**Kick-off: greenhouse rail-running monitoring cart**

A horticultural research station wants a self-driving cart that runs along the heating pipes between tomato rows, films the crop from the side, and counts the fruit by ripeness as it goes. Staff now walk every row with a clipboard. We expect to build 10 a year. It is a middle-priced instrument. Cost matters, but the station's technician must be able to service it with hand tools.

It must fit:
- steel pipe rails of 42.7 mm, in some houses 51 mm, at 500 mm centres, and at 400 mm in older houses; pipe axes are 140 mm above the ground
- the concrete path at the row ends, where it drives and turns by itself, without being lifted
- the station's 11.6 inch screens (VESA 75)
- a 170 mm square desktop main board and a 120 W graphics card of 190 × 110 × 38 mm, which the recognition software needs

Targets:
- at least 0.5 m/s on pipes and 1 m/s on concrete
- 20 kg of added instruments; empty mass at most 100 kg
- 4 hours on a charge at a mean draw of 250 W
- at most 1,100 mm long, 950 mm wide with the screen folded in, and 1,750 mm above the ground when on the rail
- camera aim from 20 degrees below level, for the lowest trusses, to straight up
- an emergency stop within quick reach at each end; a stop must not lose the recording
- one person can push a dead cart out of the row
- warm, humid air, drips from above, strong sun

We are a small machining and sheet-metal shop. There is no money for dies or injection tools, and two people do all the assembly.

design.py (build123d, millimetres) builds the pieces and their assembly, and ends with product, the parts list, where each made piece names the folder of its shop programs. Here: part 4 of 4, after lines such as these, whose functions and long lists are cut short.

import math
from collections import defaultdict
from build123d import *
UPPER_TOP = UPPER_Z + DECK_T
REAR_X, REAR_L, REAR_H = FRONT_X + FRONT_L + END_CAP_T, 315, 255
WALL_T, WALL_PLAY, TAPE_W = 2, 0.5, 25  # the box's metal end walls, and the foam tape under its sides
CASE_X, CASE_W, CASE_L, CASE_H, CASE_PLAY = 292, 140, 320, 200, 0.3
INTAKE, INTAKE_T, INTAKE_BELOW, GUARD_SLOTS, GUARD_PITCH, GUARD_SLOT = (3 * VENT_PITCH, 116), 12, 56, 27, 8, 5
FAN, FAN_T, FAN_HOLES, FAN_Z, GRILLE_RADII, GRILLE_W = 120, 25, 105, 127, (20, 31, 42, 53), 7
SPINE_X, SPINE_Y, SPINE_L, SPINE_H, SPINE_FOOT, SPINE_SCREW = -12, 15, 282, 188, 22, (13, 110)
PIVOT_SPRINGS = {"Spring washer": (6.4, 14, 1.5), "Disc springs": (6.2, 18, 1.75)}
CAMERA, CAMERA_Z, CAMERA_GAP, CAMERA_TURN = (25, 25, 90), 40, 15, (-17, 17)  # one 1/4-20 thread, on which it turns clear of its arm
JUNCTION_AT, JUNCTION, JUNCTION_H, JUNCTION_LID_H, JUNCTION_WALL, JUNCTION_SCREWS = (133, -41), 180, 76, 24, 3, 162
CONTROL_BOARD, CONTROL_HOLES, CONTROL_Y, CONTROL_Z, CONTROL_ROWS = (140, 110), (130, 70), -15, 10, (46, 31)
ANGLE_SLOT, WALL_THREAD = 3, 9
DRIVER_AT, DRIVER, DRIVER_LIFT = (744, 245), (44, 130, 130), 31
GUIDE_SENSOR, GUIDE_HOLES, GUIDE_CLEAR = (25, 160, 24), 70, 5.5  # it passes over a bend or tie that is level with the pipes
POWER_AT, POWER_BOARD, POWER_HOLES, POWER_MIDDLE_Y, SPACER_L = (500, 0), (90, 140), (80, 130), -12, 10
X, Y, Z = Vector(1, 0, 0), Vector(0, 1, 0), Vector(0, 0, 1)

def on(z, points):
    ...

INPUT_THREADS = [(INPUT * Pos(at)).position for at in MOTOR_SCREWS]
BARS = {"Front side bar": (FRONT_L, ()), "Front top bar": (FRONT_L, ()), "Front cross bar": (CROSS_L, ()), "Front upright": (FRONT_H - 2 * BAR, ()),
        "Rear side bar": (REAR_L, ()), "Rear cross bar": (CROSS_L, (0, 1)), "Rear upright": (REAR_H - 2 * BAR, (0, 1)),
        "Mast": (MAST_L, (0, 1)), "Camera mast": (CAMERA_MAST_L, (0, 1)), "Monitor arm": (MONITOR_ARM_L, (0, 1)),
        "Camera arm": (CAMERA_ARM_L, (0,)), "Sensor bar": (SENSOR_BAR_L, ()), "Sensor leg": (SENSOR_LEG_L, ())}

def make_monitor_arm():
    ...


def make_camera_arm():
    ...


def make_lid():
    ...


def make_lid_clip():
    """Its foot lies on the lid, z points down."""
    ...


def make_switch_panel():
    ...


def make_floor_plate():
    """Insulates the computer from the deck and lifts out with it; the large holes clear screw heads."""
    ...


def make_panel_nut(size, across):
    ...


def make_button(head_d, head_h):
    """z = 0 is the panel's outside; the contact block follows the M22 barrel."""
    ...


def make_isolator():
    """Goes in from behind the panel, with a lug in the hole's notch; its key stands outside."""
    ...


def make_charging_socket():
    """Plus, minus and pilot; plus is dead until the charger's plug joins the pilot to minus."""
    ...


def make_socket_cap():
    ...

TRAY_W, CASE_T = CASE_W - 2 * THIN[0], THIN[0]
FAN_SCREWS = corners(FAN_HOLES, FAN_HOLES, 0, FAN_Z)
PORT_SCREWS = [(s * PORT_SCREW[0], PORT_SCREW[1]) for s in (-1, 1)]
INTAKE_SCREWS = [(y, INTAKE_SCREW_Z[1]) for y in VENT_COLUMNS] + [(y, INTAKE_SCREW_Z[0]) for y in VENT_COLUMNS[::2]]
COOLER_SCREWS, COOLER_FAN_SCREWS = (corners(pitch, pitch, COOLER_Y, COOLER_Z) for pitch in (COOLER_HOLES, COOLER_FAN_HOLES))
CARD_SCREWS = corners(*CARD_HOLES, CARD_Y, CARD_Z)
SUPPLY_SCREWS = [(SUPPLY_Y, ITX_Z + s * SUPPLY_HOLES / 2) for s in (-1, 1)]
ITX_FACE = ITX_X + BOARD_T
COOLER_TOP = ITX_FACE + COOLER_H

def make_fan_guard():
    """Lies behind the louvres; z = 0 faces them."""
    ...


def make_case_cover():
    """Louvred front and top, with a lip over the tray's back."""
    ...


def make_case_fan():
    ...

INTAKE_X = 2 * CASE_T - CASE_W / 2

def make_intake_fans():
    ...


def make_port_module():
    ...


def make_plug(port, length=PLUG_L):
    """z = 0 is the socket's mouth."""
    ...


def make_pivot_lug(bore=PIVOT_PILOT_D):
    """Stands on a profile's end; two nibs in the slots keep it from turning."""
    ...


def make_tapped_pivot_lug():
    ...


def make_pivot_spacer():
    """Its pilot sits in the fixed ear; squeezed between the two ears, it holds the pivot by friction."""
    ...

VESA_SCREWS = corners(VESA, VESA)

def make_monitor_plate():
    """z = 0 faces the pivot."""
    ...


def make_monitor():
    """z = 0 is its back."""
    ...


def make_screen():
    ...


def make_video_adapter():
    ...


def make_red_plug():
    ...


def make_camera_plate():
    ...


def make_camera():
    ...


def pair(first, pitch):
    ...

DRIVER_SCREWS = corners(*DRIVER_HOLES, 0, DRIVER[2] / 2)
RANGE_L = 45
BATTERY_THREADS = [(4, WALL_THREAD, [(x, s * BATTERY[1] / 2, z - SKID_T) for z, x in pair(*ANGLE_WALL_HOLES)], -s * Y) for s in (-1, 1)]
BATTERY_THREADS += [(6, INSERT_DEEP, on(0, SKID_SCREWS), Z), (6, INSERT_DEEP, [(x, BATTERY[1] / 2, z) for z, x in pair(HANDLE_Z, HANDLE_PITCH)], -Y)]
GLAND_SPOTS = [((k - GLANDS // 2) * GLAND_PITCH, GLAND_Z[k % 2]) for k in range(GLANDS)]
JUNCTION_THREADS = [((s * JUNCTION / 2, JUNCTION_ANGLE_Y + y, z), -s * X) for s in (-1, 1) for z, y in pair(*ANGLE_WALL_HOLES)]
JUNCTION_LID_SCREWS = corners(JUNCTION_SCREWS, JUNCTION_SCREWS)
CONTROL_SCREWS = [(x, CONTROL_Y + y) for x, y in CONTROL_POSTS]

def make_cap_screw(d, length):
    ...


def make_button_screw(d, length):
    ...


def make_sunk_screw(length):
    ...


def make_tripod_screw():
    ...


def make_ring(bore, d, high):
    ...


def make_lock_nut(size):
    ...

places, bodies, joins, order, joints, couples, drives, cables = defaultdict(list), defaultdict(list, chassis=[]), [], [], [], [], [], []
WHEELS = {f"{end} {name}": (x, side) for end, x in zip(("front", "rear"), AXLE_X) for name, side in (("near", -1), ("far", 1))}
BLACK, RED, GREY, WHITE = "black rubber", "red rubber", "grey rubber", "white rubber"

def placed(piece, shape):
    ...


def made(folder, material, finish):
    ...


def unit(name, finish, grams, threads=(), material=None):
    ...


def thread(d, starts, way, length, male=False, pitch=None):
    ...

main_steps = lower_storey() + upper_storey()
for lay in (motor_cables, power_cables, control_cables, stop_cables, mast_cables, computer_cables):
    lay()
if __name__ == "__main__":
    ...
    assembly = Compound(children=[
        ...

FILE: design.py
        *placed("Case cover", make_case_cover()),  # Case cover
        *placed("Fan guard", make_fan_guard()),  # Fan guard
        *placed("Intake fans", make_intake_fans()),  # Intake fans
        *placed("Port module", make_port_module()),  # Port module
        *placed("Case fan", make_case_fan()),  # Case fan
        *placed("Floor plate", make_floor_plate()),  # Floor plate
        *placed("Switch panel", make_switch_panel()),  # Switch panel
        *placed("Stop button", make_button(40, 30)),  # Stop button
        *placed("Panel nut", make_panel_nut(22, 27)),  # Panel nut
        *placed("Reset button", make_button(22, 12)),  # Reset button
        *placed("Isolator", make_isolator()),  # Isolator
        *placed("Charging socket", make_charging_socket()),  # Charging socket
        *placed("Socket cap", make_socket_cap()),  # Socket cap
        *placed("Lid", make_lid()),  # Lid
        *placed("Lid clip", make_lid_clip()),  # Lid clip
        *placed("Pivot lug", make_pivot_lug()),  # Pivot lug
        *placed("Pivot spacer", make_pivot_spacer()),  # Pivot spacer
        *placed("Tapped pivot lug", make_tapped_pivot_lug()),  # Tapped pivot lug
        *placed("Monitor arm", make_monitor_arm()),  # Monitor arm
        *placed("Monitor", make_monitor()),  # Monitor
        *placed("Video adapter", make_video_adapter()),  # Video adapter
        *placed("Red video plug", make_red_plug()),  # Red video plug
        *placed("USB plug", make_plug("usb")),  # USB plug
        *placed("Screen", make_screen()),  # Screen
        *placed("Monitor plate", make_monitor_plate()),  # Monitor plate
        *placed("Spring washer", make_ring(*PIVOT_SPRINGS["Spring washer"])),  # Spring washer
        *placed("Disc springs", make_ring(*PIVOT_SPRINGS["Disc springs"])),  # Disc springs
        *placed("Lock nut M6", make_lock_nut(6)),  # Lock nut M6
        *placed("Camera arm", make_camera_arm()),  # Camera arm
        *placed("Camera plate", make_camera_plate()),  # Camera plate
        *placed("Camera", make_camera()),  # Camera
        *placed("Tripod screw", make_tripod_screw()),  # Tripod screw
        *placed("Button screw M3x6", make_button_screw(3, 6)),  # Button screw M3x6
        *placed("Button screw M3x8", make_button_screw(3, 8)),  # Button screw M3x8
        *placed("Button screw M3x10", make_button_screw(3, 10)),  # Button screw M3x10
        *placed("Button screw M3x20", make_button_screw(3, 20)),  # Button screw M3x20
        *placed("Button screw M4x8", make_button_screw(4, 8)),  # Button screw M4x8
        *placed("Button screw M4x10", make_button_screw(4, 10)),  # Button screw M4x10
        *placed("Button screw M4x12", make_button_screw(4, 12)),  # Button screw M4x12
        *placed("Button screw M5x12", make_button_screw(5, 12)),  # Button screw M5x12
        *placed("Button screw M5x16", make_button_screw(5, 16)),  # Button screw M5x16
        *placed("Black button screw M6x10", make_button_screw(6, 10)),  # Black button screw M6x10
        *placed("Button screw M6x10", make_button_screw(6, 10)),  # Button screw M6x10
        *placed("Black button screw M6x12", make_button_screw(6, 12)),  # Black button screw M6x12
        *placed("Button screw M6x12", make_button_screw(6, 12)),  # Button screw M6x12
        *placed("Button screw M6x16", make_button_screw(6, 16)),  # Button screw M6x16
        *placed("Cap screw M4x10", make_cap_screw(4, 10)),  # Cap screw M4x10
        *placed("Cap screw M4x12", make_cap_screw(4, 12)),  # Cap screw M4x12
        *placed("Cap screw M4x16", make_cap_screw(4, 16)),  # Cap screw M4x16
        *placed("Cap screw M4x25", make_cap_screw(4, 25)),  # Cap screw M4x25
        *placed("Cap screw M6x12", make_cap_screw(6, 12)),  # Cap screw M6x12
        *placed("Cap screw M6x16", make_cap_screw(6, 16)),  # Cap screw M6x16
        *placed("Cap screw M6x20", make_cap_screw(6, 20)),  # Cap screw M6x20
        *placed("Cap screw M6x30", make_cap_screw(6, 30)),  # Cap screw M6x30
        *placed("Cap screw M6x40", make_cap_screw(6, 40)),  # Cap screw M6x40
        *placed("Cap screw M6x60", make_cap_screw(6, 60)),  # Cap screw M6x60
        *placed("Cap screw M8x12", make_cap_screw(8, 12)),  # Cap screw M8x12
        *placed("Cap screw M8x25", make_cap_screw(8, 25)),  # Cap screw M8x25
        *placed("Cap screw M8x40", make_cap_screw(8, 40)),  # Cap screw M8x40
        *placed("Sunk screw M6x16", make_sunk_screw(16)),  # Sunk screw M6x16
        *placed("Black sunk screw M6x20", make_sunk_screw(20)),  # Black sunk screw M6x20
        *placed("Sunk screw M6x20", make_sunk_screw(20)),  # Sunk screw M6x20
    ])

    SHEET, PLATE, PROFILE, STAINLESS = "aluminium 5052-H32", "aluminium 6061-T6", "aluminium 6063-T6", "stainless steel 304"
    BLUE, CASE_BLUE, ALU, PLASTIC = "#0aa0eb paint", "#2a6cb4 paint", "aluminium", "black plastic"
    GEARBOX = "worm gearbox 30:1, ground two-start worm, 20 N m (40 peak), keyed input, hollow keyed output, lip seals"
    MOTOR = "brushless motor 24 V 200 W 3000 rpm IP54 with Hall sensors, 1024-line encoder, and spring-applied brake 0.4 N m with latching release lever and its switch"
    RISER = "PCIe x16 riser with 200 mm of ribbon"
    DISPLAY, ENCLOSURE = "monitor 11.6 inch, USB 5 V 6 W, VESA 75 with brass inserts", "ABS junction box 180 x 180 x 100, IP66, with gasket"
    STANDARDS = {"Cap": "ISO4762", "Button": "ISO7380", "Sunk": "ISO10642"}
    BARREL = thread(22, [(0, 0, 0)], -Z, 14, True, 1.5)

    product = {
        "name": "Greenhouse rail-running monitoring cart",
        "yearly": 10,
        "pieces": {
            "Lower deck": made("lower_deck", SHEET, BLUE),
            "Upper deck": made("upper_deck", SHEET, BLUE),
            "Post": made("post", PLATE, ALU),
            "Top plate": made("top_plate", PLATE, ALU),
            "Outer leg": made("outer_leg", PLATE, ALU),
            "Motor leg": made("motor_leg", PLATE, "black anodised aluminium"),
            "Axle": made("axle", "stainless steel 303", "stainless steel"),
            "Wheel core": made("wheel_core", PLATE, ALU),
            "Tyre": made("tyre", "rubber", "#b39352 rubber"),  # polyurethane
            "Guide ring": made("guide_ring", STAINLESS, "stainless steel"),
            "Roller": made("roller", PLATE, ALU),
            "Hub spacer": made("hub_spacer", "stainless steel 303", "stainless steel"),
            "End washer": made("end_washer", "stainless steel 303", "stainless steel"),
            "Bearing cap": made("bearing_cap", PLATE, ALU),
            **{name: made(name.lower().replace(" ", "_"), PROFILE, ALU) for name in BARS},
            "Pivot lug": made("pivot_lug", PLATE, ALU),
            "Tapped pivot lug": made("tapped_pivot_lug", PLATE, ALU),
            "Pivot spacer": made("pivot_spacer", "stainless steel 303", "stainless steel"),
            "Monitor plate": made("monitor_plate", PLATE, ALU),
            "Camera plate": made("camera_plate", SHEET, ALU),
            "Lid": made("lid", "acrylic", "#1d2321 plastic"),
            "Lid clip": made("lid_clip", SHEET, "black paint"),
            "Hood top": made("hood_top", "acrylic", "#16191b plastic"),
            "Hood side": made("hood_side", "acrylic", "#16191b plastic"),
            "Switch panel": made("switch_panel", SHEET, "black paint"),
            "Bulkhead": made("bulkhead", SHEET, "black paint"),
            "Stop bracket": made("stop_bracket", SHEET, "black paint"),
            "Cable tray": made("cable_tray", SHEET, ALU),
            "Battery skid": made("battery_skid", "acetal (POM)", PLASTIC),
            "Floor plate": made("floor_plate", "phenolic laminate", "#b5432e plastic"),
            "Case tray": made("case_tray", SHEET, CASE_BLUE),
            "Case cover": made("case_cover", SHEET, CASE_BLUE),
            "Fan guard": made("fan_guard", SHEET, "black paint"),
            "Case spine": made("case_spine", SHEET, ALU),
            "Hold-down angle": made("hold_down_angle", STAINLESS, "stainless steel"),
            "Driver stand": made("driver_stand", SHEET, "black paint"),
            "Guide hanger": made("guide_hanger", SHEET, ALU),
            "Range bracket": made("range_bracket", SHEET, ALU),
            "Sensor bracket": made("sensor_bracket", SHEET, ALU),
            "Control board": made("control_board", "FR4", "green"),
            "Power board": made("power_board", "FR4", "green"),

            "Gearbox": unit(GEARBOX, "black paint", 800, thread(4, INPUT_THREADS, -X, 10), "aluminium"),
            "Gearbox output": unit(GEARBOX, "steel", 330, material="steel"),
            "Gearbox worm": unit(GEARBOX, "steel", 55, material="steel"),
            "Motor stator": unit(MOTOR, "black paint", 850, material="steel"),
            "Motor rotor": unit(MOTOR, "steel", 400, material="steel"),
            "Motor brake": unit(MOTOR, "zinc steel", 380, material="steel"),
            "Brake lever": unit(MOTOR, "zinc steel", 45, material="steel"),
            "Motor encoder": unit(MOTOR, PLASTIC, 50),
            "Bearing inner ring": {"bought": "BEARING 6004"},
            "Bearing outer ring": {"bought": "BEARING 6004"},
            "Key 5x45": unit("parallel key DIN 6885 A 5x5x45", "steel", 9, material="steel"),
            "Key 6x20": unit("parallel key DIN 6885 A 6x6x20", "steel", 5, material="steel"),
            "Battery": unit("LiFePO4 battery 25.6 V 50 Ah with 120 A protection board, thermistor and 125 A fuse", "#14161c plastic", 12000,
                            [t for size, deep, starts, way in BATTERY_THREADS for t in thread(size, starts, way, deep)]),
            "Battery plug": unit("keyed, latching two-pole battery plug 120 A", "grey plastic", 70),
            "Battery handle": unit("bridge handle, 120 mm between its M6 holes", PLASTIC, 50, material="PA6-GF30"),
            "Motor driver": unit("dual brushless motor driver 24 V, 2 x 12 A (25 A peak), with brake outputs, encoder inputs, and isolated RS-485 and logic supply",
                                 "black paint", 650, thread(4, [(DRIVER[0] / 2, y, z) for y, z in DRIVER_SCREWS], -X, 9), "aluminium"),
            "Converter": unit("DC-DC converter 24 V (18 to 36) to 12 V 300 W", ALU, 450, material="aluminium"),
            "Contactor": unit("single-pole DC contactor 125 A with mirror contact, coil 24 V 3 W", "grey plastic", 380),
            "Fuse block": unit("covered MIDI fuse block: two fuses of 60 A on a common stud, one of 30 A", PLASTIC, 220),
            "Minus bar": unit("covered bus bar 150 A with five studs", PLASTIC, 100),
            "Safety relay": unit("two-channel safety relay 24 V 2 W: force-guided contacts 6 A, edge-monitored reset, feedback loop", "yellow plastic", 200),
            "Isolator": unit("single-pole battery isolator switch 48 V 150 A", "red plastic", 130, thread(22, [(0, 0, -WALL_T)], Z, 14, True, 1.5)),
            "Stop button": unit("latching emergency stop button 22 mm, two NC contacts, 24 V 3 A", "red plastic", 50, BARREL),
            "Reset button": unit("push button 22 mm, NO contact, 24 V 3 A", "blue plastic", 30, BARREL),
            "Charging socket": unit("keyed charging socket 22 mm with pilot contact, 29.2 V 10 A", "chrome", 30, BARREL, "zinc"),
            "Socket cap": unit("rubber cap for the charging socket", BLACK, 3, material="rubber EPDM"),
            "Hood seal": unit("sealing washer M6, rubber bonded to a black steel back", BLACK, 1, material="rubber EPDM"),
            "Hood tape": unit("double-sided acrylic foam tape 25 x 1", BLACK, 20, material="foam"),
            "Panel nut": unit("panel nut M22x1.5", PLASTIC, 2, thread(22, [(0, 0, 0)], Z, 4, pitch=1.5)),
            "Supply plug": unit("keyed two-pole power connector pair 75 A", "red plastic", 35),
            "Service plug": unit("keyed four-pole signal connector", "white plastic", 3),
            "Junction box": unit(ENCLOSURE, "#cfcdc8 plastic", 330, thread(3, on(CONTROL_Z, CONTROL_SCREWS), -Z, 7)
                                 + thread(4, on(JUNCTION_H, JUNCTION_LID_SCREWS), -Z, 10)
                                 + thread(12, [(x, JUNCTION / 2, z) for x, z in GLAND_SPOTS], -Y, JUNCTION_WALL, pitch=1.5)
                                 + [t for at, way in JUNCTION_THREADS for t in thread(4, [at], way, WALL_THREAD)], "ABS"),
            "Junction lid": unit("lid of the " + ENCLOSURE, "#cfcdc8 plastic", 170, material="ABS"),
            "Junction gasket": unit("closed-cell foam gasket of the junction box's lid", BLACK, 2, material="foam"),
            "Gland": {"bought": "GLAND M12", "finish": "grey plastic"},
            "Gland seal": unit("flat sealing washer for an M12 gland", BLACK, 0.1, material="rubber EPDM"),
            "Gland nut": unit("gland lock nut M12x1.5", "chrome", 3, thread(12, [(0, 0, 0)], Z, 4, pitch=1.5), "brass"),
            "Grommet": unit("open rubber grommet for a 36 mm hole", BLACK, 5, material="rubber"),
            "Large grommet": unit("open rubber grommet for a 50 mm hole", BLACK, 8, material="rubber"),
            "Cable tie": unit("cable clamp for 8 mm slots: quarter-turn block with its tie", PLASTIC, 1),
            "Rail sensor": unit("inductive proximity sensor 24 V, non-flush, range 35 mm, IP67", PLASTIC, 90),
            "Tape sensor": unit("magnetic guide sensor 24 V, reads 50 mm tape from 60 mm, RS-485, IP65", PLASTIC, 160, thread(4, on(0, pair(0, GUIDE_HOLES)), -X, 9)),
            "Range sensor": unit("ultrasonic range sensor M18, 24 V, 1.3 m", "chrome", 45, thread(18, [(0, 0, 0)], -Z, RANGE_L, True, 1), "brass"),
            "Sensor nut": unit("thin nut M18x1", "chrome", 6, thread(18, [(0, 0, 0)], Z, 4, pitch=1), "brass"),
            "Main board": unit("mini-ITX main board 12 V 65 W with processor, memory, SSD and Wi-Fi", "#1c4a2c plastic", 520),
            "Processor cooler": unit("low-profile processor cooler for LGA 115x, with heat pipes, 0.5 K/W under its fan", ALU, 340,
                                     thread(3, [(ITX_FACE, y, z) for y, z in COOLER_SCREWS], X, 6)
                                     + thread(3, [(COOLER_TOP, y, z) for y, z in COOLER_FAN_SCREWS], -X, 8), "aluminium"),
            "Cooler fan": unit("fan 92 x 15 mm 12 V 2.5 W", PLASTIC, 75),
            "Riser plug": unit(RISER, PLASTIC, 20),
            "Riser socket": unit(RISER, PLASTIC, 20),
            "Graphics card": unit("graphics card 12 V 120 W", "dark grey paint", 650,
                                  thread(3, [(SPINE_X, y, z) for y, z in CARD_SCREWS], -X, 8), "aluminium"),
            "Computer supply": unit("DC-ATX supply 12 V 300 W", "dark grey paint", 280,
                                    thread(3, [(SPINE_X + CASE_T, y, z) for y, z in SUPPLY_SCREWS], X, 8), "aluminium"),
            "Port module": unit("port module with 12 V inlet, RS-485, HDMI and USB sockets", "#1b2f52 plastic", 90,
                                thread(3, [(x, CASE_T - CASE_L / 2, z) for x, z in PORT_SCREWS], Y, 8)),
            "Case fan": unit("fan 120 mm 12 V 2 W", PLASTIC, 130, thread(4, [(x, CASE_T - CASE_L / 2, z) for x, z in FAN_SCREWS], Y, FAN_T)),
            "Intake fans": unit("triple fan 70 mm 12 V 4 W", PLASTIC, 140, thread(3, [(INTAKE_X, y, z) for y, z in INTAKE_SCREWS], X, INTAKE_T)),
            "Terminal plug": unit("keyed two-pole terminal plug 30 A", "#6fc79a plastic", 12),
            "Bus plug": unit("keyed five-pole terminal plug for RS-485", "#6fc79a plastic", 8),
            "Video plug": unit("HDMI plug", PLASTIC, 6),
            "White USB plug": unit("USB plug", "white plastic", 4),
            "USB plug": unit("USB plug for the monitor", PLASTIC, 4),
            "Video adapter": unit("HDMI adapter", "#4a464e plastic", 14),
            "Red video plug": unit("HDMI plug with a red hood", "#e8434b plastic", 8),
            "Monitor": unit(DISPLAY, "#3c3940 plastic", 480, thread(4, on(0, VESA_SCREWS), Z, 6)),
            "Screen": unit(DISPLAY, "#c9c5cc plastic", 100, material="glass"),
            "Camera": unit("colour camera, USB 5 V 3 W, 800 x 600 at 30 frames a second", "dark grey paint", 75,
                           thread(6.35, [(CAMERA[0] / 2, 0, 0)], -X, 8, pitch=1.27), "aluminium"),
            "Antenna": unit("Wi-Fi fin antenna with adhesive foot", "white plastic", 50),
            "Gusset": unit("die-cast corner bracket for 30 mm profile", ALU, 20, material="aluminium"),
            "Slot nut": unit("slot nut M6 with sprung ball, for 8 mm slots", "zinc steel", 6, thread(6, [(0, 0, -0.7)], -Z, 6.3), "steel"),
            "End cap": unit("end cap for 30 mm profile", PLASTIC, 2),
            "Hex spacer": unit("hexagon spacer M3x10, male and female", "brass", 2,
                               thread(3, [(0, 0, 0)], -Z, 5, True) + thread(3, [(0, 0, SPACER_L)], -Z, 7), "brass"),
            "Tripod screw": unit("camera screw 1/4-20 x 3/8", "stainless steel", 4, thread(6.35, [(0, 0, 0)], -Z, 9.5, True, 1.27), "stainless steel"),
            "Dowel": {"bought": "ISO2338 5x16"},
            "Washer M6": {"bought": "ISO7089 M6"},
            "Spring washer": unit("conical spring washer DIN 6796 M6", "stainless steel", 1.4, material="stainless steel"),
            "Disc springs": unit("two disc springs 18 x 6.2 x 0.7, nested", "stainless steel", 2.5, material="stainless steel"),
            "Lock nut M5": {"bought": "ISO7040 M5"},
            "Lock nut M6": {"bought": "ISO7040 M6"},
            "Clinch nut M3": {"bought": "CLINCH M3"},
            "Clinch nut M4": {"bought": "CLINCH M4"},
            "Clinch nut M5": {"bought": "CLINCH M5"},
            # Screws without a lock nut have a nylon locking patch on the thread, which the standards' names leave out
            **{name: {"bought": f"{STANDARDS[name.split()[-3].title()]} {name.split()[-1]}",
                      "finish": "blackened steel" if name.startswith("Black") else "stainless steel"}
               for name in places if " screw M" in name},
        },
        "bodies": bodies,
        "joins": joins,
        "joints": joints,
        "couples": couples,
        "drives": drives,
        "rolls": {"along": [1, 0, 0], "wheels": [[f"{name} wheel", f"Tyre-{k + 1}"] for k, name in enumerate(WHEELS)]},
        "tools": [{"on": "Upper deck-1", "at": [REAR_X, 0, UPPER_TOP], "payload_kg": 20}],
        "carries": [{"on": ["Upper deck-1"], "newtons": 200}],
        # Rails; only plus is switched, and every minus returns to the minus bar:
        #   25.6 V, 62 A (114 A peak)   battery (125 A fuse), plug, isolator, the contactor's inlet
        #   25.6 V, 2 x 24 A (50 A peak)   contactor, fuse block (60 A each), supply plug, near and far driver
        #   25.6 V, 14 A   the contactor's inlet, fuse block (30 A), power board
        #   12 V, 25 A   power board (20 A fuse), converter, computer; monitor and camera take 5 V from its USB sockets
        #   25.6 V, 1 A   power board (2 A fuse), control board: safety relay, contactor coil, drivers' logic, sensors, and 5 V for its chips
        #   29.2 V, 10 A   charging socket, power board (relay, 15 A fuse), the isolator's battery side: it charges with the cart switched off
        # Each driver runs its side's two motors, with one cable each for phases, brake with its lever's switch, and encoder with Hall sensors.
        # The control board reads both rail sensors and both range sensors; it shares RS-485 with tape sensor, drivers and computer.
        # Either stop button, front or rear, drops the safety relay and so the contactor: the motors go dead and the brakes fall.
        # The relay pulls in again when the reset button is let go, if the contactor's mirror contact shows it open.
        # It then fills the drivers' capacitors through the power board's resistor, and the control board closes the contactor.
        # The charger's pilot closes the charge relay and holds the contactor open, so the cart cannot drive off on its lead.
        # That relay's coil is fed by battery or charger, so a pack whose protection has opened still charges.
        # The case fan hangs on the computer's supply, the cooler's fan on the main board, and the intake fans on the graphics card.
        # On the control board only sockets with the same pin-out take the same plug: XA for supply and safety relay, PH for the computer, XH for the rest.
        # Each cable ends in a keyed plug; those on the boards, drivers and switches are left undrawn
        "cables": cables,
        "order": order + main_steps,
        "show": [{"move": {"camera arm": -50, "monitor": -15}, "seconds": 1},
                 {"move": {"roll": 500}, "seconds": 1.5},
                 {"move": {"camera arm": -10, "monitor arm": -15}, "seconds": 1},
                 {"move": {"roll": 1000}, "seconds": 1.5},
                 {"move": {"roll": 0, "camera arm": 0, "monitor arm": 0, "monitor": 0}, "seconds": 2}],
        "spec": {"grams": 73000,
                 "volts": 25.6, "watts": 250, "run_hours": 4,
                 "mates": [["Monitor plate-1", "VESA 75"]]},
    }
